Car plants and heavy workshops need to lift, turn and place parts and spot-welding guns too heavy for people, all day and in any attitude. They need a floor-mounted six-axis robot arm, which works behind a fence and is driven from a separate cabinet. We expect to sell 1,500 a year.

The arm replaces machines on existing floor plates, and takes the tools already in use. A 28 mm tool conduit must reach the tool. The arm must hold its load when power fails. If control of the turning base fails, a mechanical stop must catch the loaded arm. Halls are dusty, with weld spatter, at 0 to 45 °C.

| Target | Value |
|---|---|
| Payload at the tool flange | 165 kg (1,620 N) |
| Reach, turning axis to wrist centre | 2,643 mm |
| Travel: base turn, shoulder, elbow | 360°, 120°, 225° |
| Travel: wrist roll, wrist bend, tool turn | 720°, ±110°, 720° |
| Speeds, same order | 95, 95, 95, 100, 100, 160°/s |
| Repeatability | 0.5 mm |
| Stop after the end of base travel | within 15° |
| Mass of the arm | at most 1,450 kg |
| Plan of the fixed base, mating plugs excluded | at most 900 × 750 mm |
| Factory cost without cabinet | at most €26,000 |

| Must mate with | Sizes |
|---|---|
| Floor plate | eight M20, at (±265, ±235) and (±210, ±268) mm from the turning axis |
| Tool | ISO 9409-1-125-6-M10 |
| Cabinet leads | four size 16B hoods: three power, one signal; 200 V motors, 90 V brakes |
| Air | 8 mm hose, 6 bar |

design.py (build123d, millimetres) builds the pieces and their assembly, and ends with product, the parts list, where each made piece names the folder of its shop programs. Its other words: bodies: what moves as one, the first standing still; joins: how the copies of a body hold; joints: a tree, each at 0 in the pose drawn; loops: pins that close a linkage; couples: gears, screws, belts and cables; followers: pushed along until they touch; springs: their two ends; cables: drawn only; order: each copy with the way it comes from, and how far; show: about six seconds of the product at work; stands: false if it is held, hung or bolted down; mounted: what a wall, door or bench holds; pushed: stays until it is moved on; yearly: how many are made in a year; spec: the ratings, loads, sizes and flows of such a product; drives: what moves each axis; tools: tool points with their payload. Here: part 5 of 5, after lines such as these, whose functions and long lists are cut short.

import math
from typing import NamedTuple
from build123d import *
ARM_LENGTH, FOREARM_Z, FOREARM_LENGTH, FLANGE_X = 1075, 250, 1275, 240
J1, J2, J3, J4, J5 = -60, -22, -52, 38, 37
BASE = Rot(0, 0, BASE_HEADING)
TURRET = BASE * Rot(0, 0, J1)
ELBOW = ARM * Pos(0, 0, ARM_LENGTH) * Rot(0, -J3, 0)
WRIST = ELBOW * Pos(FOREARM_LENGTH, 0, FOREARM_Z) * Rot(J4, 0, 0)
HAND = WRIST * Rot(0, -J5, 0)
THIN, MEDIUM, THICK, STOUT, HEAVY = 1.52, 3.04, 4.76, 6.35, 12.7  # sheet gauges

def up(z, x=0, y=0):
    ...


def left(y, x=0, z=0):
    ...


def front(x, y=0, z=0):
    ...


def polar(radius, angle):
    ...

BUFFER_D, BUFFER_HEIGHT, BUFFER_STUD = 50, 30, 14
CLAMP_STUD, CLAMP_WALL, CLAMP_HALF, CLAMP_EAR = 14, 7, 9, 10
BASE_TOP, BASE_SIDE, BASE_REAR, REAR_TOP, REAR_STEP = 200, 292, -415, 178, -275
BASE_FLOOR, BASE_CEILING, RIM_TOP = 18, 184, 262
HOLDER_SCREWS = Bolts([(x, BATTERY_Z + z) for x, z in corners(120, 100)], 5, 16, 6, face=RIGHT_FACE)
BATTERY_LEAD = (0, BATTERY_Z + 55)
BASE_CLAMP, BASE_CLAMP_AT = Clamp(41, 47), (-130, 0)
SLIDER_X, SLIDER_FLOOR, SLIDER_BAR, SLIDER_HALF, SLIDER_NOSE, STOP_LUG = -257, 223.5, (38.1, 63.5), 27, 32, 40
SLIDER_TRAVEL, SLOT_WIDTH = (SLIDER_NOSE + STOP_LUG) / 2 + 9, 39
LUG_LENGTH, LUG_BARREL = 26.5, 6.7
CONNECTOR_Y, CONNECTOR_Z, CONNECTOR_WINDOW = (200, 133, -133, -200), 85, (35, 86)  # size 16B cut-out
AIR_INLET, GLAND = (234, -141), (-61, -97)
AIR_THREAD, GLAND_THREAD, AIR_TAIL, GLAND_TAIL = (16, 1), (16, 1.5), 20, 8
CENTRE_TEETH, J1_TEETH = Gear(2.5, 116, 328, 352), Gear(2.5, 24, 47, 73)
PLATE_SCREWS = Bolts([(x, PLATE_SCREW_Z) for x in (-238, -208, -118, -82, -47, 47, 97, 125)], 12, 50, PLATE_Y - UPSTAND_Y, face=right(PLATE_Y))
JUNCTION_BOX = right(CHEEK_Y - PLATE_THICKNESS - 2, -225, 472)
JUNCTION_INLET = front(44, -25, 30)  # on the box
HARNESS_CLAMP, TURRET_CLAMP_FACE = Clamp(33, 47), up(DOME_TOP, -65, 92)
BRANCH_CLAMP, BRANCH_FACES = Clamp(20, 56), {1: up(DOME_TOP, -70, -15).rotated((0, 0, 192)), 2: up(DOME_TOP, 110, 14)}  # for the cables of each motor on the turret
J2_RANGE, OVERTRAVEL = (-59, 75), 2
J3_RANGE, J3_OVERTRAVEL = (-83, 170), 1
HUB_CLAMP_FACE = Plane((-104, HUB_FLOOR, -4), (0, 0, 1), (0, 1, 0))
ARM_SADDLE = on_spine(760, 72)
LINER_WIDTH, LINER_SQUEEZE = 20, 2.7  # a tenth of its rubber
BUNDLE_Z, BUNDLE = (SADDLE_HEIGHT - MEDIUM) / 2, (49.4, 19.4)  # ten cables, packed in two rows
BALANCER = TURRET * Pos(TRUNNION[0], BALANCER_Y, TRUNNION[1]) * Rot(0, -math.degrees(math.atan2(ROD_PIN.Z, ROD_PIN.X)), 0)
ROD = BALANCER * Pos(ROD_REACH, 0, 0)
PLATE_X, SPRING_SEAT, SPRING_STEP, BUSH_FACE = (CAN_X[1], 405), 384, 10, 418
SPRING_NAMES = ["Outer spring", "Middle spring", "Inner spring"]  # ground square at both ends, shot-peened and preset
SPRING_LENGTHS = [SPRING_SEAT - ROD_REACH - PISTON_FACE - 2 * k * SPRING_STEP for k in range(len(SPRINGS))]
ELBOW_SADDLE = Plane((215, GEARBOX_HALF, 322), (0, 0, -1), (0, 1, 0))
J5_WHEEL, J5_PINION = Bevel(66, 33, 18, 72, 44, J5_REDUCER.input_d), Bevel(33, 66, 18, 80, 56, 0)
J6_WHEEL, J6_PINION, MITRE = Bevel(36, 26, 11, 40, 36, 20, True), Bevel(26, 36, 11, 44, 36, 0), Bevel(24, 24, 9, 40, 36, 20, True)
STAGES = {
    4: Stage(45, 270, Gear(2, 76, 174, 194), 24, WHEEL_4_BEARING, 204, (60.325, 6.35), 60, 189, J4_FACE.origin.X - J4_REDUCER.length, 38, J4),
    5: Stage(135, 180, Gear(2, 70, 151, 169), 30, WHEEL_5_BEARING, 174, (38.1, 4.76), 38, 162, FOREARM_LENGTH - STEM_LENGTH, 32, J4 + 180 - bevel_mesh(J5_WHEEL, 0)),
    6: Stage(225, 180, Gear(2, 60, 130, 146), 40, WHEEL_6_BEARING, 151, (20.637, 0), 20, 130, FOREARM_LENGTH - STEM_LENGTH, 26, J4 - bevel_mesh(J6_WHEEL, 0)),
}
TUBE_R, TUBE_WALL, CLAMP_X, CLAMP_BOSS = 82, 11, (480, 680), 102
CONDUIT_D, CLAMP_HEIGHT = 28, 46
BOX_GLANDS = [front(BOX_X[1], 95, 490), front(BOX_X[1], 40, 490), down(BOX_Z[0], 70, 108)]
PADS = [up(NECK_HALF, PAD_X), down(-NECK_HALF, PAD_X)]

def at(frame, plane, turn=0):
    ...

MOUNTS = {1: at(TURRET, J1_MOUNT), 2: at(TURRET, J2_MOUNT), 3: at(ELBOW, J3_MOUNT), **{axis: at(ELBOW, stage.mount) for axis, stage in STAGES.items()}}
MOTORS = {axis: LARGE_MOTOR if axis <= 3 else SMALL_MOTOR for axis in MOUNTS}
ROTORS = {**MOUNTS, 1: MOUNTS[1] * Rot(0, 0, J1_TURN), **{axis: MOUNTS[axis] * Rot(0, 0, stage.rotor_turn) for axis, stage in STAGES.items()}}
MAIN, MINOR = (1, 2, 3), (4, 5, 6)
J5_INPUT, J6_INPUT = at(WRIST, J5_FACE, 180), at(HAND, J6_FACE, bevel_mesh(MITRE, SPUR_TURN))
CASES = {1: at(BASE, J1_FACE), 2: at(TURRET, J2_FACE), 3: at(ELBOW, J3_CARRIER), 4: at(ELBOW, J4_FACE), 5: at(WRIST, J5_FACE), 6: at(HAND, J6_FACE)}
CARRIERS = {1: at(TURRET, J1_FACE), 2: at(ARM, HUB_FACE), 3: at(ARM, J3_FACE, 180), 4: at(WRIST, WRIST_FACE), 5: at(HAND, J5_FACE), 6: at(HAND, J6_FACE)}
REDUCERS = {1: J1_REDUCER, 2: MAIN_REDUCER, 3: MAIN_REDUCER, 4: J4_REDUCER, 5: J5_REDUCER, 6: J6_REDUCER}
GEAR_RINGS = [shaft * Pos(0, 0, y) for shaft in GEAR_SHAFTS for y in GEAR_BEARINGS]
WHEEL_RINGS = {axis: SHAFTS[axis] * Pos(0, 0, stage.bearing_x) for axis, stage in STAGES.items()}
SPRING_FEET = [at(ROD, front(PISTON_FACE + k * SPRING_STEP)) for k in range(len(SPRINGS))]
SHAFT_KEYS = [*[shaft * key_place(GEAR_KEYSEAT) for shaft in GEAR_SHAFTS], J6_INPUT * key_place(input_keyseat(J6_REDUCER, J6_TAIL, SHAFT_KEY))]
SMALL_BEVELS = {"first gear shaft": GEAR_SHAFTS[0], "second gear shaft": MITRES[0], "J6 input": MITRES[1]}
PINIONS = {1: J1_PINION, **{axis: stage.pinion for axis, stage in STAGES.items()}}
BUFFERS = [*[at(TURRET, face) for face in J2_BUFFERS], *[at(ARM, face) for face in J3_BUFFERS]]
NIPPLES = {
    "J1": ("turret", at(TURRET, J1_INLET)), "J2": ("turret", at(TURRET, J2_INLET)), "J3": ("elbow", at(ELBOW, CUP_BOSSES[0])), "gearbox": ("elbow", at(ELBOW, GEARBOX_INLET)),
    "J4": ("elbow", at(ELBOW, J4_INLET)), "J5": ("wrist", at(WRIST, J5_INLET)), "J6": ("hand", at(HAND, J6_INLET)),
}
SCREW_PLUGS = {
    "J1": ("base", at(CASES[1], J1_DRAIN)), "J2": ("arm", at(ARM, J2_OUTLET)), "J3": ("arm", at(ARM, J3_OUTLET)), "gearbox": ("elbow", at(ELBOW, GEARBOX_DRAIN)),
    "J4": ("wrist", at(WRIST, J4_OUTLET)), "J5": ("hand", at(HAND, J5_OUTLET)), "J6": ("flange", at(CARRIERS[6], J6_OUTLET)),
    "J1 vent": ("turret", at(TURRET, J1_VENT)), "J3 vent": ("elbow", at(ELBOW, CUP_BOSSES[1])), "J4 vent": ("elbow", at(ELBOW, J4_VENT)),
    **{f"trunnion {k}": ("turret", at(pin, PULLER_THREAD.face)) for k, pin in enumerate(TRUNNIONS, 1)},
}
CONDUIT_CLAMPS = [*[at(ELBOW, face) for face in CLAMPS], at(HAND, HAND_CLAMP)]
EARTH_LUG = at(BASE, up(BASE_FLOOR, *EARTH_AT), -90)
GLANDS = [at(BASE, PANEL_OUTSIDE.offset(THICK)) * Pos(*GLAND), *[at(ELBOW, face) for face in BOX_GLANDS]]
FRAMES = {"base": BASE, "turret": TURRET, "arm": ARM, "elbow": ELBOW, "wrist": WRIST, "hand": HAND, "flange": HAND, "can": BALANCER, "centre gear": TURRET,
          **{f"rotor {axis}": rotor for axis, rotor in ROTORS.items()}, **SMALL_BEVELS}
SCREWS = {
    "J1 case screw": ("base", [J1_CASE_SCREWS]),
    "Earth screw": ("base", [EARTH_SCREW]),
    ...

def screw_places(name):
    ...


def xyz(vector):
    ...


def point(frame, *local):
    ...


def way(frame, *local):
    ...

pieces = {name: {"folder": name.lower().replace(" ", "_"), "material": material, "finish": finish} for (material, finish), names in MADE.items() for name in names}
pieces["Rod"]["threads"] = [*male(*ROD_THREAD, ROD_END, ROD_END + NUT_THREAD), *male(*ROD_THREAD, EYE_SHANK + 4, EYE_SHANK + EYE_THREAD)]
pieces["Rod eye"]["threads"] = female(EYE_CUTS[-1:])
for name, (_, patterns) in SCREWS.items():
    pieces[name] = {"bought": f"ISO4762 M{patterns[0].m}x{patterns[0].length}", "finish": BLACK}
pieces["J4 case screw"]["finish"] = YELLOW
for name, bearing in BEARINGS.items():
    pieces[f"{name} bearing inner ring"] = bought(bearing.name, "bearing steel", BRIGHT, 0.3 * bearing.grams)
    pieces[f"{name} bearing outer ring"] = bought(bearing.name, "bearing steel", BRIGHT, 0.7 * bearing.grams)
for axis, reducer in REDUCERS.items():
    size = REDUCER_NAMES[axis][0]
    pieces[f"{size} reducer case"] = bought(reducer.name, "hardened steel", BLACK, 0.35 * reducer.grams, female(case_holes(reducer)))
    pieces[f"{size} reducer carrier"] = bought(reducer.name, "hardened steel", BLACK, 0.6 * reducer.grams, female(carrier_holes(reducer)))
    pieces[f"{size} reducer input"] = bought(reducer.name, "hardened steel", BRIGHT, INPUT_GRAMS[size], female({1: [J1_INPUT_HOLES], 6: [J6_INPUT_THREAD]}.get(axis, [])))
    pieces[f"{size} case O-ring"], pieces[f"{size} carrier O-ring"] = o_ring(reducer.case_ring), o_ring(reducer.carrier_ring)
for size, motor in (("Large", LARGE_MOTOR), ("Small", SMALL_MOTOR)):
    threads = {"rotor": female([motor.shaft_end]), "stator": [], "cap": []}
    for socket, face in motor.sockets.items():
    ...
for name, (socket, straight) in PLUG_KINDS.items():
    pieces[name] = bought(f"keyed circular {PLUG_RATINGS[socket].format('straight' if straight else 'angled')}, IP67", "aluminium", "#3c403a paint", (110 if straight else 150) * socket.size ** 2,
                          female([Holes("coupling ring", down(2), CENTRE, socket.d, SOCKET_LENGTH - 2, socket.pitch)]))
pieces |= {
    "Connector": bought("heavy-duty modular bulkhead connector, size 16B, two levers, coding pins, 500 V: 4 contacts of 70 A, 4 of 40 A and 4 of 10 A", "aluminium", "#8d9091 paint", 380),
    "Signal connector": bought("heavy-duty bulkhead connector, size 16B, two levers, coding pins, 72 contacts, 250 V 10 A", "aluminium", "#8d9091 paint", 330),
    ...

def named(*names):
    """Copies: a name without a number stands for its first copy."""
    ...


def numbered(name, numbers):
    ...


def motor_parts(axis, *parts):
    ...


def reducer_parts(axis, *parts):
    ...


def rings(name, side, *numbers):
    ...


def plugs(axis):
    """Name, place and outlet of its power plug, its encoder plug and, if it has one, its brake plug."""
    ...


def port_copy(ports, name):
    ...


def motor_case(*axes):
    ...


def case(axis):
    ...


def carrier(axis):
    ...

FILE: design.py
bodies = {
    "base": [*named("Base"), *rings("Centre", "inner")],
    "slider": named("Stop slider"),
    "turret": [*named("Table", "Table O-ring", "J1 dog", "Turret", "Tube seal", "Side plate", "Pivot pin", "Clamp plate", "Junction box", "Cable guard", "Turret clamp"), *numbered("Trunnion pin", (1, 2)),
               *numbered("Branch clamp", (1, 2)), *numbered("Stop buffer", (1, 2)), *numbered("Dowel", (1, 2, 3)), *carrier(1), *case(2), *motor_case(1, 2), *rings("Pivot", "inner"), *rings("Balancer", "inner", 1, 2)],
    "arm": [*named("Lower arm", "Rod pin", "Pin circlip", "Arm cover", "Hub clamp", "Cable saddle", "Saddle liner"), *numbered("Stop buffer", (3, 4)), *carrier(2), *carrier(3), *rings("Pivot", "outer"),
            *rings("Balancer", "inner", 3)],
    "elbow": [*named("Elbow housing", "Motor plate", "Forearm", "Box bracket", "Equipment box", "Box lid", "Cable saddle-2", "Saddle liner-2"), *numbered("Conduit clamp", (1, 2)), *numbered("Cable gland", (2, 3, 4)),
              *named("Gearbox O-ring", "Forearm O-ring", "Bearing retainer"), *numbered("Shaft seal", (1, 2)), *numbered("Dowel", (4, 5)), *case(3), *case(4), *motor_case(3, 4, 5, 6), *rings("J4 wheel", "outer"),
              *rings("J6 shaft", "outer")],
    "wrist": [*named("Wrist body", "Seal sleeve", "Neck circlip", "Gear circlip"), *numbered("Stop pad", (1, 2)), *carrier(4), *case(5), *rings("Neck", "outer", 1, 2), *rings("Gear", "outer", 1, 2), *rings("J5 support", "inner")],
    "hand": [*named("Tilting housing", "Leg plate", "Wrist cover", "Cover O-ring", "Gear circlip-2", "Shaft seal-3", "Sealing cap", "J5 support circlip", "Conduit clamp-3"), *numbered("Dowel", (6, 7)),
             *carrier(5), *case(6), *rings("Gear", "outer", 3, 4), *rings("J5 support", "outer")],
    "flange": [*named("Tool flange"), *carrier(6)],
    "can": [*named("Balancer housing", "End cover", "Balancer can", "Front plate", "Rod wiper", *SPRING_NAMES), *numbered("Rod bush", (1, 2)), *rings("Balancer", "outer", 1, 2)],
    "rod": [*named("Rod", "Piston", "Rod nut", "Rod eye", "Eye circlip"), *rings("Balancer", "outer", 3)],
    "centre gear": [*named("Centre wheel", "J1 reducer input"), *rings("Centre", "outer")],
    **{f"rotor {axis}": [*motor_parts(axis, "rotor", "key"), *(named(f"J{axis} pinion") if axis in PINIONS else reducer_parts(axis, "input"))] for axis in MOUNTS},
    "shaft 4": [*named("J4 wheel", "J4 shaft", "J4 reducer input"), *rings("J4 wheel", "inner"), *rings("J5 wheel", "outer")],
    "shaft 5": [*named("J5 wheel", "J5 shaft", "J5 bevel pinion", "Needle bearing", "Cup snap ring", "Stem spacer", "Neck spacer"), *rings("J5 wheel", "inner"), *rings("J6 wheel", "outer"), *rings("Neck", "inner", 1, 2),
                *rings("J6 shaft", "outer", 2)],
    "shaft 6": [*named("J6 wheel", "J6 shaft", "J6 bevel pinion", "Stem circlip"), *rings("J6 wheel", "inner"), *rings("J6 shaft", "inner", 1, 2)],
    "J5 input": named("J5 reducer input", "J5 input key", "Large shim", "J5 bevel wheel"),
    "first gear shaft": [*named("Gear shaft", "Gear spacer", "J6 bevel wheel", "Shaft key", "Small shim"), *rings("Gear", "inner", 1, 2)],
    "second gear shaft": [*named("Gear shaft-2", "Gear spacer-2", "Mitre gear", "Shaft key-2", "Small shim-2"), *rings("Gear", "inner", 3, 4)],
    "J6 input": named("J6 reducer input", "Mitre gear-2", "Shaft key-3", "Small shim-3"),
}
for name, (body, _) in SCREWS.items():
    bodies[body] += numbered(name, range(1, len(screw_places(name)) + 1))
for ports in (NIPPLES, SCREW_PLUGS):
    for name, (body, _) in ports.items():
        bodies[body].append(port_copy(ports, name))
for number, body in enumerate(SMALL_BEVELS, 1):
    bodies[body].append(f"End washer-{number}")
PINION_WASHERS = {1: "J1 pinion washer-1", **{axis: f"End washer-{number}" for number, axis in enumerate(MINOR, len(SMALL_BEVELS) + 1)}}
for axis, washer in PINION_WASHERS.items():
    bodies[f"rotor {axis}"].append(washer)

PRESSED = [
    ("Cable tube", "J1 reducer case"), ("Needle bearing", "J5 bevel pinion"), ("Grommet", "Cable tube"), ("Grommet-2", "Cable tube"),
    *[(name, "Front plate") for name in ("Rod bush", "Rod bush-2", "Rod wiper")],
    ("Tube seal", "Turret"), ("Shaft seal", "Forearm"), ("Shaft seal-2", "Forearm"), ("Shaft seal-3", "Tilting housing"), ("Sealing cap", "Tilting housing"),
    ("Centre bearing outer ring", "Centre wheel"), ("Pivot bearing outer ring", "Lower arm"), ("J5 support bearing outer ring", "Tilting housing"), ("Seal sleeve", "Wrist body"),
    *[(f"Balancer bearing inner ring-{k}", f"Trunnion pin-{k}") for k in (1, 2)], *[(f"Balancer bearing outer ring-{k}", "Balancer housing") for k in (1, 2)],
    ("Balancer bearing inner ring-3", "Rod pin"), ("Balancer bearing outer ring-3", "Rod eye"),
    *[(f"J{axis} wheel bearing inner ring", f"J{axis} wheel") for axis in MINOR], ("J6 shaft bearing inner ring", "J6 wheel"), ("J6 shaft bearing inner ring-2", "J6 bevel pinion"),
    *[(f"Neck bearing inner ring-{k}", "J5 bevel pinion") for k in (1, 2)], *[(f"Gear bearing inner ring-{k}", f"Gear shaft-{(k + 1) // 2}") for k in (1, 2, 3, 4)],
    ("J5 bevel wheel", "J5 reducer input"), ("J6 bevel wheel", "Gear shaft"), ("Mitre gear", "Gear shaft-2"), ("Mitre gear-2", "J6 reducer input"),
    *zip(numbered("Dowel", range(1, 8)), ("Table", "Turret", "Turret", "Elbow housing", "Elbow housing", "Tilting housing", "Tilting housing")),
    *[(parts[-1], parts[0]) for axis in REDUCERS for parts in (case(axis), carrier(axis))],
]
joins = [*[[*named(*pair), "press"] for pair in PRESSED], *[[f"Cable saddle-{k}", f"Saddle liner-{k}", "glue"] for k in (1, 2)]]


def hinge(name, on, moves, place, travel=None, drawn=0, sense=1):
    return {"name": name, "type": "hinge", "on": on, "moves": moves, "at": xyz(place.position), "axis": way(place, 0, 0, sense), **({"range": [end - drawn for end in travel]} if travel else {})}


joints = [
    hinge("J1", "base", "turret", CASES[1], (-180, 180), J1),
    hinge("J2", "turret", "arm", CASES[2], J2_RANGE, J2),
    hinge("J3", "arm", "elbow", CASES[3], J3_RANGE, J3, -1),
    hinge("J4", "elbow", "wrist", CASES[4], (-360, 360), J4),
    hinge("J5", "wrist", "hand", CASES[5], (-125, 125), J5),
    hinge("J6", "hand", "flange", CASES[6], (-360, 360)),
    hinge("trunnion", "turret", "can", at(BALANCER, left(0))),
    {"name": "rod", "type": "slide", "on": "can", "moves": "rod", "at": point(BALANCER, BUSH_FACE, 0, 0), "axis": way(BALANCER, 1, 0, 0), "range": [-26, 196]},
    {"name": "slider", "type": "slide", "on": "base", "moves": "slider", "at": point(BASE, SLIDER_X, 0, SLIDER_FLOOR), "axis": way(BASE, 0, 1, 0), "range": [-SLIDER_TRAVEL, SLIDER_TRAVEL],
     "lifts_off": True},
    hinge("centre gear", "turret", "centre gear", CARRIERS[1]),
    *[hinge(f"rotor {axis}", "turret" if axis < 3 else "elbow", f"rotor {axis}", MOUNTS[axis]) for axis in MOUNTS],
    hinge("shaft 4", "elbow", "shaft 4", WHEEL_RINGS[4]),
    hinge("shaft 5", "elbow", "shaft 5", WHEEL_RINGS[5]),
    hinge("shaft 6", "elbow", "shaft 6", WHEEL_RINGS[6]),
    hinge("J5 input", "wrist", "J5 input", J5_INPUT),
    hinge("first gear shaft", "hand", "first gear shaft", GEAR_RINGS[0]),
    hinge("second gear shaft", "hand", "second gear shaft", GEAR_RINGS[2]),
    hinge("J6 input", "hand", "J6 input", J6_INPUT),
]


def couple(follows, drive, ratio, *between, **more):
    return {"follows": follows, "drive": drive, "ratio": ratio, "between": named(*between), **more}


def through_reducer(axis, follows):
    return couple(follows, f"J{axis}", REDUCERS[axis].ratio, *reducer_parts(axis, "input", "carrier"), unit=True)


SPUR_RATIOS = {1: CENTRE_TEETH.teeth / J1_TEETH.teeth, **{axis: stage.wheel.teeth / stage.pinion_teeth for axis, stage in STAGES.items()}}
BEVEL_RATIOS = {5: J5_WHEEL.teeth / J5_WHEEL.mate, 6: J6_WHEEL.teeth / J6_WHEEL.mate}
couples = [
    *[through_reducer(axis, follows) for axis, follows in enumerate(("centre gear", "rotor 2", "rotor 3", "shaft 4", "J5 input", "J6 input"), 1)],
    couple("rotor 1", "centre gear", SPUR_RATIOS[1], "J1 pinion", "Centre wheel"),
    *[couple(f"rotor {axis}", f"shaft {axis}", -SPUR_RATIOS[axis], f"J{axis} pinion", f"J{axis} wheel") for axis in MINOR],
    couple("shaft 5", "J5 input", BEVEL_RATIOS[5], "J5 bevel pinion", "J5 bevel wheel"),
    couple("second gear shaft", "J6 input", -1, "Mitre gear", "Mitre gear-2"),
    couple("first gear shaft", "second gear shaft", -1, "Gear shaft", "Gear shaft-2"),
    couple("shaft 6", "first gear shaft", BEVEL_RATIOS[6], "J6 bevel pinion", "J6 bevel wheel"),
]
MOTOR_PEAK, REDUCER_PEAK, EFFICIENCY = 2, 2.5, 0.85
SPEEDS = {1: 95, 2: 95, 3: 95, 4: 100, 5: 100, 6: 160}


def drive(axis):
    """Rated by its motor or its reducer, whichever gives less. Above its rated speed a motor's torque falls, so the controller slows a loaded arm at full reach."""
    reducer = REDUCERS[axis]
    geared = round(MOTORS[axis].torque * reducer.ratio * SPUR_RATIOS.get(axis, 1) * BEVEL_RATIOS.get(axis, 1) * EFFICIENCY, -1)
    torques = {"rated": min(geared, reducer.torque), "peak": min(MOTOR_PEAK * geared, REDUCER_PEAK * reducer.torque)}
    coupled = {"with": f"J{axis - 1}"} if axis > 4 else {}  # the J6 motor turns with J4 too
    return {"joint": f"J{axis}", "by": motor_parts(axis, "stator", "rotor"), **torques, "speed": SPEEDS[axis], "brake": True, **coupled}


# ---------------------------------------------------------------- Order of assembly
def put(names, direction, travel):
    return {"put": names if isinstance(names, list) else [names] if names[0] == "@" else named(names), "from": direction, "travel": travel}


def first(names):
    return {"put": names if isinstance(names, list) else named(names)}


def group(name, *steps):
    return {"group": name, "steps": list(steps)}


def screwed(*names):
    steps = []
    for name in names:
        (body, patterns), count = SCREWS[name], 0
        for bolts in patterns:
            steps.append(put(numbered(name, range(count + 1, count + len(bolts.points) + 1)), way(at(FRAMES[body], bolts.face)), bolts.length + 2))
            count += len(bolts.points)
    return steps


def led_in(name, *moves):
    return {"put": name if isinstance(name, list) else named(name), "path": list(moves)}


def from_the_side(name):
    """Screws round the forearm's tube, along which a straight driver has half a metre."""
    body, (bolts,) = SCREWS[name]
    face = at(FRAMES[body], bolts.face)
    return [led_in(f"{name}-{k}", way(face, 0, 0, bolts.length + bolts.sunk + 4), way(face, 2 * u, 2 * v, 0)) for k, (u, v) in enumerate(bolts.points, 1)]


def bearing_put(name, number, direction, travel):
    return put([*rings(name, "inner", number), *rings(name, "outer", number)], direction, travel)


def ports_put(ports, *names):
    return [put(port_copy(ports, name), way(ports[name][1]), 12) for name in names]


def motor_group(axis):
    """The motor with its key, its O-ring and, where it has one, its pinion."""
    steps = [first(motor_parts(axis, "stator", "rotor", "brake", "encoder", "cap")), put(motor_parts(axis, "key"), way(ROTORS[axis], 1, 0, 0), 12), put(motor_parts(axis, "O-ring"), way(MOUNTS[axis]), 80)]
    if axis in PINIONS:
        steps += [put(name, way(MOUNTS[axis]), 75) for name in (f"J{axis} pinion", PINION_WASHERS[axis], f"J{axis} pinion screw")]
    return [group(f"motor {axis}", *steps), put(f"@motor {axis}", way(MOUNTS[axis], 0, 0, -1), 110)]


def reducer_group(axis, *more, side=1):
    outward, inward = way(CASES[axis]), way(CASES[axis], 0, 0, -1)
    return [group(f"reducer {axis}", first(reducer_parts(axis, "case", "carrier", "input")), put(case(axis)[1:], inward, 60), put(carrier(axis)[1:], outward, 60), *more),
            put(f"@reducer {axis}", way(CASES[axis], 0, 0, side), 130)]


def keyed(number, *way_out):
    return led_in(f"Shaft key-{number}", way(SHAFT_KEYS[number - 1], 0, 0, 4 if way_out else 8), *way_out)


def wheel_group(axis, *more):
    return [group(f"wheel {axis}", first(f"J{axis} wheel"), bearing_put(f"J{axis} wheel", 1, AHEAD, 25), *more), put(f"@wheel {axis}", BEHIND, 120)]


def pin_group(name, number, direction, travel):
    """A balancer bearing's inner ring is pressed onto its pin, up to the shoulder, and slides into the rollers with it."""
    return [group(f"pin {number}", first(name), put(rings("Balancer", "inner", number), [-part for part in direction], 35)), put(f"@pin {number}", direction, travel)]


def gear_shaft_steps(number, gear, screw):
    """The shaft is pressed into its bearings while a sleeve backs their inner rings. The end screw then clamps gear, shim, rings and spacer against its shoulder."""
    return [bearing_put("Gear", 2 * number - 1, WRIST_LEFT, 90), put(f"Gear spacer-{number}", WRIST_LEFT, 75), bearing_put("Gear", 2 * number, WRIST_LEFT, 25),
            put(f"Gear circlip-{number}", WRIST_LEFT, 15), put(f"Gear shaft-{number}", WRIST_LEFT, 120),
            put(f"Small shim-{number}", WRIST_RIGHT, 190), keyed(number, way(WRIST, 0, -190, 0)), put(gear, WRIST_RIGHT, 190), put(f"End washer-{number}", WRIST_RIGHT, 190), put(screw, WRIST_RIGHT, 190)]


UP, LEFT, RIGHT = [0, 0, 1], way(TURRET, 0, 1, 0), way(TURRET, 0, -1, 0)
AHEAD, BEHIND, ABOVE = way(ELBOW, 1, 0, 0), way(ELBOW, -1, 0, 0), way(ELBOW)
WRIST_LEFT, WRIST_RIGHT, OUTWARD, INTO_HAND = way(WRIST, 0, 1, 0), way(WRIST, 0, -1, 0), way(HAND, 1, 0, 0), way(HAND, -1, 0, 0)
ROD_OUT, ROD_IN, BASE_BACK, BASE_RIGHT = way(BALANCER, 1, 0, 0), way(BALANCER, -1, 0, 0), way(BASE, -1, 0, 0), way(BASE, 0, -1, 0)
UNSCREWED, OUT_BEHIND = [0, 0, 2 * CLAMP_STUD + 10], way(TURRET, -900, 0, 0)  # the turret's clamps come in through its rear wall
PLUG_TRAVEL, SUNK_PLUG = 16, "Brake plug-2"  # J2's sits in the recess of the cheek, and comes in along the motor
order = [
    first("Base"), put("Earth lug", UP, 200), *screwed("Earth screw"), put("Base clamp", UP, 280), put("Stop slider", UP, 45),
    put(numbered("Crush cup", (1, 2)), BASE_BACK, 60), *screwed("Crush cup screw"), put("Top guard", UP, 20), *screwed("Guard screw"),
    *reducer_group(1, put("Cable tube", UP, 190), put("Grommet", [0, 0, -1], 10), *ports_put(SCREW_PLUGS, "J1")), *screwed("J1 case screw"),
    put("Table", UP, 130), *screwed("Table screw"), put("Table O-ring", UP, 10), put("Dowel", UP, 15),
    put("Centre wheel", UP, 70), *screwed("Centre wheel screw"), bearing_put("Centre", 1, UP, 50),
    group("turret", first("Turret"), put("Tube seal", [0, 0, -1], 60)), put("@turret", UP, 80), *screwed("Deck screw"), put("J1 dog", UP, 20), *screwed("Dog screw"),
    put("Grommet-2", UP, 10), *ports_put(NIPPLES, "J1", "J2"), *ports_put(SCREW_PLUGS, "J1 vent"),
    *[put(f"Stop buffer-{k}", way(BUFFERS[k - 1]), BUFFER_STUD + 2) for k in (1, 2)],
    *reducer_group(2), *screwed("J2 case screw"), *motor_group(2), *screwed("Turret motor screw")[1:], *screwed("J2 input screw"), put("Cable guard", UP, 20), *screwed("Cable guard screw"),
    *pin_group("Trunnion pin", 1, RIGHT, 60), *screwed("Right trunnion screw"),
    group("balancer",
          first("Balancer housing"), put(rings("Balancer", "outer", 1), RIGHT, 30), put(rings("Balancer", "outer", 2), LEFT, 30), put("Balancer can", ROD_OUT, 20),
          group("piston rod", first("Rod"), put("Piston", ROD_IN, 70), put("Rod nut", ROD_IN, 40)), put("@piston rod", ROD_OUT, 520),
          # The springs go in at their free length, and a press drives the front plate home; drawn as fitted
          *[put(name, ROD_OUT, 550) for name in reversed(SPRING_NAMES)],
          group("front plate", first("Front plate"), put("Rod bush", ROD_IN, 50), put("Rod bush-2", ROD_OUT, 55), put("Rod wiper", ROD_OUT, 10)), put("@front plate", ROD_OUT, 220), *screwed("Tie bolt"),
          put("Rod eye", ROD_OUT, 35), put(rings("Balancer", "outer", 3), LEFT, 40), put("Eye circlip", LEFT, 15), put("End cover", ROD_IN, 10), *screwed("End cover screw")),
    put("@balancer", LEFT, 400),
    group("arm", first("Lower arm"), *[put(f"Stop buffer-{k}", way(BUFFERS[k - 1]), BUFFER_STUD + 2) for k in (3, 4)], bearing_put("Pivot", 1, LEFT, 35)), put("@arm", LEFT, 300),
    *screwed("Hub screw M12", "Hub screw M16", "Long hub screw"), put(port_copy(SCREW_PLUGS, "J2"), LEFT, 100), put("Hub clamp", LEFT, 100),
    *pin_group("Rod pin", 3, LEFT, 175), *screwed("Rod pin screw"), put("Pin circlip", RIGHT, 15),
    put(numbered("Dowel", (2, 3)), LEFT, 15), put("Side plate", LEFT, 30), put(numbered("Side plate screw", range(1, len(PLATE_SCREWS.points) + 1)), RIGHT, 400),
    put("Pivot pin", LEFT, 80), *pin_group("Trunnion pin-2", 2, LEFT, 60), *screwed("Pivot screw", "Left trunnion screw"), *ports_put(SCREW_PLUGS, "trunnion 1", "trunnion 2"),
    *[led_in(f"Branch clamp-{axis}", UNSCREWED, way(TURRET, 0, TURRET_CLAMP_FACE.origin.Y - face.origin.Y, 0), OUT_BEHIND) for axis, face in reversed(BRANCH_FACES.items())],
    led_in("Turret clamp", UNSCREWED, OUT_BEHIND), put("Clamp plate", RIGHT, 20), put("Junction box", RIGHT, 20), *screwed("Clamp plate screw", "Clip screw"),
    *motor_group(1), *screwed("Turret motor screw")[:1],
    group("elbow", first("Elbow housing"), *reducer_group(3), *screwed("J3 case screw"),
          # The J4 wheel is pressed into its bearing while a sleeve backs the inner ring from the front.
          bearing_put("J4 wheel", 1, BEHIND, 120), put("Bearing retainer", BEHIND, 100), *screwed("Retainer screw"), put("J4 wheel", BEHIND, 120),
          *wheel_group(5), *wheel_group(6, bearing_put("J6 shaft", 1, BEHIND, 15)),
          put(numbered("Dowel", (4, 5)), BEHIND, 15), group("motor plate", first("Motor plate"), put("Gearbox O-ring", AHEAD, 10)), put("@motor plate", BEHIND, 20), *screwed("Motor plate screw"),
          *motor_group(3), *screwed("J3 motor screw", "J3 input screw"), put("Forearm O-ring", AHEAD, 10),
          group("forearm", first("Forearm"), put("Shaft seal", BEHIND, 15), put("Shaft seal-2", AHEAD, 150)), put("@forearm", AHEAD, 20), *from_the_side("Forearm screw"),
          *ports_put(NIPPLES, "J3", "gearbox", "J4"), *ports_put(SCREW_PLUGS, "gearbox", "J3 vent", "J4 vent")),
    put("@elbow", RIGHT, 90), *screwed("Head screw M12", "Head screw M16"), *ports_put(SCREW_PLUGS, "J3"),
    *motor_group(4), *motor_group(5), *motor_group(6), *screwed("Wrist motor screw"),
    *[put(f"J{axis} shaft", AHEAD, 1000) for axis in MINOR],

    group("wrist",
          first("Wrist body"), put("Seal sleeve", WRIST_LEFT, 35),
          # The tilting housing is warmed to 100 C to take the support bearing.
          group("hand", first("Tilting housing"), put("Shaft seal-3", WRIST_LEFT, 35), bearing_put("J5 support", 1, WRIST_LEFT, 25), put("J5 support circlip", WRIST_LEFT, 15),
                put(numbered("Dowel", (6, 7)), WRIST_RIGHT, 15), *gear_shaft_steps(2, "Mitre gear", "Mitre screw"), put("Sealing cap", WRIST_RIGHT, 100)), put("@hand", WRIST_LEFT, 280),
          *gear_shaft_steps(1, "J6 bevel wheel", "Bevel wheel screw"),
          group("pinions", first("J5 bevel pinion"), bearing_put("Neck", 1, BEHIND, 170), put("Neck spacer", BEHIND, 150), bearing_put("Neck", 2, BEHIND, 115),
                bearing_put("J6 shaft", 2, AHEAD, 160), put("Stem spacer", AHEAD, 150), put("Needle bearing", AHEAD, 45), put("Cup snap ring", AHEAD, 25),
                put("J6 bevel pinion", AHEAD, 200), put("Stem circlip", BEHIND, 50)),
          put("@pinions", BEHIND, 310), put("Neck circlip", BEHIND, 190),
          *reducer_group(5, put("Large shim", WRIST_LEFT, 45), put("J5 input key", way(J5_INPUT, 1, 0, 0), 10), put("J5 bevel wheel", WRIST_LEFT, 45)), *screwed("J5 case screw"),
          put("Leg plate", WRIST_RIGHT, 20), *screwed("J5 carrier screw", "Leg plate screw"),
          *reducer_group(6, put("Small shim-3", INTO_HAND, 25), keyed(3), put("Mitre gear-2", INTO_HAND, 25), put("End washer-3", INTO_HAND, 10), *screwed("J6 input screw")), *screwed("J6 case screw"),
          put("Cover O-ring", WRIST_LEFT, 30), put("Wrist cover", WRIST_LEFT, 30), *screwed("Wrist cover screw"), put("Tool flange", OUTWARD, 15), *screwed("Flange screw"),
          *reducer_group(4, side=-1), *screwed("Wrist screw"), *ports_put(NIPPLES, "J5", "J6"), *ports_put(SCREW_PLUGS, "J4", "J5", "J6")),
    put("@wrist", AHEAD, 260), *from_the_side("J4 case screw"),
    *[put(f"Stop pad-{k}", way(at(WRIST, face)), 15) for k, face in enumerate(PADS, 1)], *screwed("Pad screw"),
    led_in(SUNK_PLUG, [0, 0, -PLUG_TRAVEL], way(TURRET, 0, -400, 0)), *[put(plug, way(place), PLUG_TRAVEL) for axis in MOUNTS for plug, place, _ in plugs(axis) if plug != SUNK_PLUG],
    put("Arm cover", LEFT, 20), *[put(f"{name}-{k}", LEFT, 50) for k in (1, 2) for name in ("Saddle liner", "Cable saddle")], *screwed("Arm cover screw", "Arm saddle screw", "Elbow saddle screw"),
    *[put(f"Conduit clamp-{k}", way(place), 20) for k, place in enumerate(CONDUIT_CLAMPS, 1)], put("Box bracket", ABOVE, 20), *screwed("Bracket screw"),
    group("box", first("Equipment box"), *[put(f"Cable gland-{k}", way(GLANDS[k - 1]), 12) for k in (2, 3, 4)]), put("@box", ABOVE, 40), *screwed("Box screw"), put("Box lid", ABOVE, 20), *screwed("Lid screw"),
    put("Connector panel", BASE_BACK, 20), *screwed("Panel screw"), put(named(*numbered("Connector", (1, 2, 3)), "Signal connector"), BASE_BACK, 20), put("Gland plate", BASE_BACK, 20),
    *screwed("Connector screw", "Gland plate screw"),
    put("Cable gland", BASE_BACK, 12), put("Air fitting", BASE_BACK, 25),
    put("Front cover", way(BASE, 1, 0, 0), 100), put("Side cover", way(BASE, 0, 1, 0), 20), *screwed("Base cover screw"),
    put("Battery holder", BASE_RIGHT, 20), *screwed("Battery holder screw"), put(numbered("Cell", (1, 2, 3, 4)), BASE_RIGHT, 40), put("Battery cover", BASE_RIGHT, 70), *screwed("Battery cover screw"),
    put("Battery hood", BASE_RIGHT, 70), *screwed("Hood screw"),
]

# ---------------------------------------------------------------- Harness
# The controller stands in a cabinet of its own, with the six-axis amplifier, its fuses, the brake outputs and the two-channel stop chain. The robot works behind a fence.
#   Rail      Source                           Volts     Current                              Cable                                       To
#   Motors    amplifier, cut by the stop chain 200 V AC  J1-J3 23 A, 46 A peak; J4-J6 10/20 A power cables, 4 x 4 mm2 and 4 x 1.5 mm2     power plug of each motor
#   Brakes    one brake output for each axis   90 V DC   0.4 A each; they close without it    a pair in each power cable                  brake plug of J1-J3, power plug of J4-J6
#   Encoders  the amplifier's encoder inputs   5 V DC    0.3 A each                           encoder cables, shielded pairs              plug on each motor's cap
#   Back-up   four D cells in the base, fused  6 V DC    under 1 mA                           battery lead, then a pair to each encoder   signal connector
#   Earth     the cabinet's earth bar                                                         6 mm2 lead, and a core in each power cable  base's earth screw, each motor's case
#   User      the controller's spare inputs    24 V DC   0.5 A                                user cable, from the signal connector       junction box on the turret
#   Tool      the controller's field bus       24 V DC   2 A                                  signal cable, from the panel's gland        equipment box
#   Air       plant supply                     6 bar                                          8 mm hose, from the panel's fitting         equipment box, then the conduit
# The connectors, from the left and each coded differently: J3 and J6, J2 and J5, J1 and J4, then the signals (6 x 7 contacts for the encoders with their shields, 2 for the cells, 12 for the user).
# Between the turret's clamp and the hub's the bundle lies in a loop, which rolls forward to give the 90 mm more that J2 needs at either end of its range.
# Every cable is gripped on both sides of J1: all in the base's clamp, and above the tube in the turret's clamp or in a branch clamp.
# J4 winds the conduit round the wrist: while it is fitted, the controller is set to keep J4 within half a turn either way.
# The conduit's loop stands out to the left of the wrist, and is long enough for that half turn with J5 at either end of its range
# The gripper is left out, and so are its valves and terminals in the equipment box: the hose runs straight through, and the conduit ends beside the flange
SLEEVE, JACKET, HOSE, EARTH = "#c4c2c0 plastic", "black rubber", "#2a58b8 plastic", "#8fb52a plastic"
PLUG_PINS = {1: (2, 20), 4: (2, -20), 2: (1, 20), 5: (1, -20), 3: (0, 20), 6: (0, -20)}  # connector, and height in it
LANES = {(1, 0): (-6.5, -23), (1, 1): (-19.5, -23), (2, 0): (6.5, -23), (2, 1): (19.5, -23), (3, 0): (-6.5, 0), (3, 1): (-13, -11.5), (4, 0): (6.5, 0), (4, 1): (0, -11.5),
         (5, 0): (-13, 11.5), (5, 1): (-19.5, 0), (6, 0): (0, 11.5), (6, 1): (13, -11.5), "air": (19.5, 0), "signal": (13, 11.5), "user": (-25, -11.5)}  # across the bundle: power is 0, encoder 1
# In a clamp the cables lie packed, and fill it.
BASE_PACK = {(1, 0): (-4.8, -13.7), (1, 1): (-13.7, -9.2), (2, 0): (7.2, -12.6), (2, 1): (15.2, -6.6), (3, 0): (-2.2, 4.4), (3, 1): (-7.5, -4.1), (4, 0): (9, 6.3), (4, 1): (0.5, -5.2),
             (5, 0): (-11, 10.9), (5, 1): (-12.6, 2.1), (6, 0): (-2.1, 15.4), (6, 1): (8.1, -2.7), "air": (16.5, 1.3), "signal": (6.9, 15), "user": (-17.3, -3.2)}
ARM_PACK = {(3, 0): (-0.1, -10.5), (3, 1): (-9.7, -7.9), (4, 0): (3.7, 1.1), (4, 1): (-5, -1.5), (5, 0): (-7.4, 8.9), (5, 1): (-12.4, 1.4), (6, 0): (2.3, 11.3), (6, 1): (9.6, -8),
            "air": (12.5, -0.6), "signal": (10.3, 7.1)}
SADDLE_PACK = {(3, 0): (-6.4, 3.7), (3, 1): (-9.8, -5.7), (4, 0): (7.9, -4.7), (4, 1): (-1.1, -5.7), (5, 0): (-17.4, 4), (5, 1): (-17.8, -5), (6, 0): (4.5, 4.7), (6, 1): (16.9, -5.4),
               "air": (20.4, 1.8), "signal": (13.5, 5.7)}
BRANCH_PACK = {(1, 0): (4, 0), (1, 1): (-6, 0), (2, 0): (4, 0), (2, 1): (-6, 0), "user": (-2.5, -6.5)}


def via(body, *rows):
    """Points of a way on one body, each with its heading."""
    return [[body, point(FRAMES[body], *place), xyz(Vector(way(FRAMES[body], *heading)).normalized())] for place, heading in rows]


def bundled(body, *rows, lanes=LANES):
    """Sections of the bundle on one body: centre, heading and the direction of its width."""
    return [(body, at(FRAMES[body], Plane(place, Vector(width) - Vector(width).project_to_line(Vector(heading)), heading)), lanes) for place, heading, width in rows]


def through_clamp(body, face, clamp, width, lanes, sense=1):
    return bundled(body, *[(face.from_local_coords((sense * x, 0, clamp.height)), face.x_dir * sense, width) for x in (-CLAMP_HALF - 3, CLAMP_HALF + 3)], lanes=lanes)


def through_saddle(body, face, width, sense=-1):
    return bundled(body, *[(face.from_local_coords((0, sense * y, BUNDLE_Z)), face.y_dir * sense, width) for y in (-LINER_WIDTH, LINER_WIDTH)], lanes=SADDLE_PACK)


def lane(sections, name):
    return [[body, point(section, *lanes[name], 0), way(section)] for body, section, lanes in sections]


def into(body, mouth):
    """The end of a cable in a plug or a gland."""
    return [[body, xyz(mouth.position), way(mouth, 0, 0, -1)]]


def cable(d, finish, *ways):
    return {"d": d, "finish": finish, "through": [row for rows in ways for row in rows]}


FORWARD, BACKWARD, INWARD, UPWARD = (1, 0, 0), (-1, 0, 0), (0, -1, 0), (0, 0, 1)
RISER = [*through_clamp("base", up(BASE_FLOOR, *BASE_CLAMP_AT), BASE_CLAMP, (0, 0, -1), BASE_PACK), *bundled("base", ((-62, 4, 68), (1, 0, 0.15), (0, 0, -1)), ((0, 4, 145), UPWARD, FORWARD)),
         *bundled("turret", ((0, 4, 384), UPWARD, FORWARD))]
BRANCHES = {axis: through_clamp("turret", face, BRANCH_CLAMP, -face.y_dir, BRANCH_PACK) for axis, face in BRANCH_FACES.items()}
ARM_RUN = [
    *bundled("turret", ((4, 52, 436), (-0.25, 1, 0.15), (1, 0.25, 0))), *through_clamp("turret", TURRET_CLAMP_FACE, HARNESS_CLAMP, (0, 1, 0), ARM_PACK, -1),
    *bundled("turret", ((-175, 92, 429), BACKWARD, (0, 1, 0)), ((-221, 140, 429), (0, 1, 0), FORWARD), ((-175, 188, 429), FORWARD, INWARD),
             ((-40, 188, 424), FORWARD, INWARD), ((95, 188, 424), (1, 0.05, 0.15), INWARD), ((185, 202, 480), (0.9, 0, 1), INWARD)),
    *bundled("arm", ((-106, 207, -132), (0.1, 0, 1), INWARD)), *through_clamp("arm", HUB_CLAMP_FACE, HARNESS_CLAMP, INWARD, ARM_PACK),
    *bundled("arm", ((-67, 207, 80), (0.8, 0, 0.7), INWARD), ((10, 206, 160), (0.5, 0, 1), INWARD), ((60, 196, 290), (0.15, -0.05, 1), (-0.6, -1, 0)), ((72, 220, 455), (0, 0.35, 1), (-1, -0.2, 0)),
             ((72, 292, 595), (0, 0.5, 1), BACKWARD), ((72, 321, 695), UPWARD, BACKWARD)),
    *through_saddle("arm", ARM_SADDLE, BACKWARD),
    *bundled("arm", ((62, 374, 840), (0, 1, 0), BACKWARD), ((100, 434, 764), (0.65, 0, -0.75), (-0.75, 0, -0.65)), ((195, 375, 715), (1, -0.75, -0.05), (0, 0, -1))),
]
ELBOW_LOOP = [*bundled("elbow", ((412, 285, 45), (-0.05, -0.55, 1), FORWARD), ((378, 205, 200), (-0.45, -0.35, 1), FORWARD), ((285, 171, 314), (-1, 0, 0.35), UPWARD)),
              *through_saddle("elbow", ELBOW_SADDLE, UPWARD, 1)]
UNDER_MOTORS = bundled("elbow", ((106, 178, 292), (-0.7, 0, -0.7), (-0.7, 0, 0.7)), ((68, 142, 236), (-0.4, -0.9, -0.35), (-0.9, 0.3, 0.3)), ((25, 85, 210), (-0.6, -0.8, -0.3), (-0.2, -0.2, 1)))
TAILS = {
    (1, 0): via("turret", ((-116, -54, 442), (-0.05, -1, 0.2)), ((-102, -165, 550), (0, -0.25, 1))),
    (1, 1): via("turret", ((-120, -58, 462), (-0.35, -1, 0.6)), ((-160, -150, 570), (-0.25, -0.3, 1)), ((-175, -172, 700), UPWARD)),
    (2, 0): via("turret", ((200, 12, 430), FORWARD), ((290, -90, 420), (0.2, -1, 0)), ((305, -250, 440), (0, -1, 0.4))),
    (2, 1): via("turret", ((205, 26, 430), FORWARD), ((305, -85, 412), (0.2, -1, 0)), ((315, -300, 430), (0, -1, 0.4))),
    (3, 0): via("elbow", ((-45, 40, 160), (-0.6, -0.3, -0.75)), ((-125, -35, 35), (-0.2, -0.8, -0.6))),
    (3, 1): via("elbow", ((-45, 55, 150), (-0.6, -0.2, -0.75)), ((-150, -30, 15), (-0.15, -0.6, -0.8)), ((-135, -160, -105), (0.1, -1, -0.1))),
    (4, 0): via("elbow", ((-15, 55, 175), (-0.35, -0.2, -0.9)), ((-62, 60, 132), (-1, 0.2, 0))),
    (4, 1): via("elbow", ((-40, 38, 185), (-0.8, -0.3, -0.55)), ((-125, 50, 140), (-1, 0.3, 0))),
    (5, 0): via("elbow", ((-50, 28, 165), (-0.7, -0.25, -0.65)), ((-150, -15, 85), (-0.6, -0.7, -0.35)), ((-215, -170, 95), (-0.1, -0.5, 0.8)), ((-200, -196, 190), (0.5, 0, 0.85))),
    (5, 1): via("elbow", ((-60, 40, 172), (-0.8, -0.25, -0.5)), ((-185, -5, 98), (-0.7, -0.7, -0.2)), ((-255, -140, 140), (-0.1, -0.5, 0.85))),
    (6, 0): via("elbow", ((-30, 22, 150), (-0.5, -0.25, -0.8)), ((-90, -20, 88), (-0.35, -0.9, -0.3)), ((-108, -125, 62), INWARD)),
    (6, 1): via("elbow", ((-45, 14, 160), (-0.7, -0.2, -0.7)), ((-135, -22, 98), (-0.5, -0.8, -0.3)), ((-168, -118, 68), INWARD)),
}
BRAKE_BENDS = {1: [((128, 30, -130), (0, 0.5, 1)), ((121, 68, -58), (0, 0, 1))], 2: [((190, -10, -262), UPWARD)], 3: []}  # in each motor's frame
LOOP_CENTRE, LOOP_R = (BOX_GLANDS[0].origin + BOX_GLANDS[1].origin) / 2 - (40, 0, 0), (BOX_GLANDS[0].origin - BOX_GLANDS[1].origin).length / 2
HOSE_LOOP = [(tuple(LOOP_CENTRE + polar(LOOP_R, angle)), (*polar(1, angle + 90), 0)) for angle in range(90, 271, 45)]
CONNECTOR_BACK, FITTING_END = BASE_REAR - STOUT + 10, 24


def from_panel(y, z, x=CONNECTOR_BACK):
    return via("base", ((x, y, z), FORWARD), ((-290, 0.62 * y, 0.7 * z + 15), (1, -y / 260, -0.1)))


def motor_cable(axis, encoder):
    connector, height = PLUG_PINS[axis]
    start = from_panel(CONNECTOR_Y[3], CONNECTOR_Z + 10 * axis - 30) if encoder else from_panel(CONNECTOR_Y[connector], CONNECTOR_Z + height)
    outlet = plugs(axis)[encoder][2]
    sections = [*RISER, *BRANCHES[axis]] if axis < 3 else [*RISER, *ARM_RUN, *ELBOW_LOOP, *UNDER_MOTORS]
    d = 8 if encoder else 12 if axis in MAIN else 10
    return cable(d, JACKET if axis < 3 else SLEEVE, start, lane(sections, (axis, encoder)), TAILS[axis, encoder], into("turret" if axis < 3 else "elbow", outlet))


def brake_lead(axis):
    """The brake's pair leaves the power cable at its plug."""
    body, ((*_, power), _, (*_, brake)) = "turret" if axis < 3 else "elbow", plugs(axis)
    bends = [[body, point(MOUNTS[axis], *place), xyz(Vector(way(MOUNTS[axis], *heading)).normalized())] for place, heading in BRAKE_BENDS[axis]]
    return cable(5, JACKET, [[body, point(power, 0, 8, 0), way(power)]], bends, into(body, brake))


def gland(number):
    return GLANDS[number - 1] * Pos(0, 0, FITTING_END)


cables = [
    *[motor_cable(axis, encoder) for axis in MOUNTS for encoder in (0, 1)],
    *[brake_lead(axis) for axis in MAIN],
    cable(5, JACKET, via("base", ((BATTERY_LEAD[0], -BASE_SIDE - HOLDER_SCREWS.grip, BATTERY_LEAD[1]), (0, 1, 0)), ((0, -270, BATTERY_LEAD[1]), (0, 1, 0)), ((-15, -245, 135), (-0.5, 0.3, -1)),
                         ((-170, -150, 45), (-1, 0.2, 0)), ((-300, -140, 45), (-1, -0.5, 0)), ((CONNECTOR_BACK, CONNECTOR_Y[3], CONNECTOR_Z - 30), BACKWARD))),
    cable(5, EARTH, via("base", ((CONNECTOR_BACK, CONNECTOR_Y[2], CONNECTOR_Z - 35), FORWARD), ((-360, -120, 30), (1, 0.6, -0.4))), into("base", at(EARTH_LUG, front(LUG_LENGTH, 0, LUG_BARREL / 2)))),
    cable(6, JACKET, from_panel(CONNECTOR_Y[3] + 10, CONNECTOR_Z + 35), lane([*RISER, *BRANCHES[1]], "user"), via("turret", ((-124, -66, 428), (-0.3, -1, 0.1))),
          into("turret", at(at(TURRET, JUNCTION_BOX), JUNCTION_INLET))),
    cable(8, SLEEVE, from_panel(GLAND[0], -GLAND[1], BASE_REAR), lane([*RISER, *ARM_RUN, *ELBOW_LOOP], "signal"), via("elbow", ((105, 168, 362), (-0.7, -0.3, 0.65))), into("elbow", gland(4))),
    cable(8, SLEEVE, from_panel(AIR_INLET[0], -AIR_INLET[1], BASE_REAR - STOUT + AIR_TAIL), lane([*RISER, *ARM_RUN], "air"),
          via("elbow", ((475, 280, 90), (0.05, -0.45, 1)), ((455, 190, 290), (-0.2, -0.45, 1)), ((400, 110, 460), (-0.55, -0.35, 0.8))), into("elbow", gland(2))),
    cable(8, HOSE, via("elbow", (tuple(BOX_GLANDS[0].offset(FITTING_END).origin), BACKWARD), *HOSE_LOOP,
                       (tuple(BOX_GLANDS[1].offset(FITTING_END).origin), FORWARD), ((460, 22, 472), (1, -0.2, -0.35)), ((560, 5, 412), (1, -0.1, -0.5)))),
    cable(CONDUIT_D, JACKET, via("elbow", *[((x, 0, FOREARM_Z + CLAMP_BOSS + CLAMP_HEIGHT), FORWARD) for x in (CLAMP_X[0] - 25, CLAMP_X[0] + 25, CLAMP_X[1] + 10)], ((820, 80, 365), (0.6, 1, -0.55)), ((905, 285, 200), (0.7, 1, -1)),
                                  ((1050, 380, 15), (1, 0.05, -0.65))),
          via("wrist", ((-75, 135, -415), (1, 0, 0.55))), via("hand", ((40, 115, -160), (1, -0.1, 0.6))),
          [["hand", point(CONDUIT_CLAMPS[2], x, 0, CLAMP_HEIGHT), way(CONDUIT_CLAMPS[2], 1, 0, 0)] for x in (-25, 45)]),
]

product = {
    "name": "Six-axis industrial robot arm, 165 kg",
    "yearly": 1500,
    "pieces": pieces,
    "bodies": bodies,
    "joins": joins,
    "joints": joints,
    "loops": [{"between": ["rod", "arm"], "at": xyz(ROD.position), "axis": LEFT}],
    "couples": couples,
    "followers": [{"joint": "slider", "between": named("Stop slider", "Table"), "pushed": True}],
    "springs": [{"copy": f"{name}-1", "from": ["rod", xyz(foot.position)], "to": ["can", point(foot, 0, 0, length)]} for name, foot, length in zip(SPRING_NAMES, SPRING_FEET, SPRING_LENGTHS)],
    "drives": [drive(axis) for axis in MOUNTS],
    "tools": [{"on": "Tool flange-1", "at": point(HAND, FLANGE_X, 0, 0), "payload_kg": 165}],
    "cables": cables,
    "order": order,
    "show": [
        {"move": {"J2": 55, "J3": 30, "J4": -38, "J5": -72}, "seconds": 1.3},
        {"move": {"J2": 20, "J3": 50, "J5": -110}, "seconds": 0.8},
        {"move": {"J1": 110, "J6": 180}, "seconds": 1.4},
        {"move": {"J2": 70, "J3": 75, "J5": -100}, "seconds": 0.9},
        {"move": {"J1": 0, "J2": 0, "J3": 0, "J4": 0, "J5": 0, "J6": -190}, "seconds": 2.4},
    ],
    "stands": False,
    "mounted": ["Base-1"],
    "spec": {"grams": 1300000, "loads": [{"on": "Tool flange-1", "newtons": 1620, "way": [0, 0, -1]}], "mates": [["Tool flange-1", "PCD 125"]]},
}
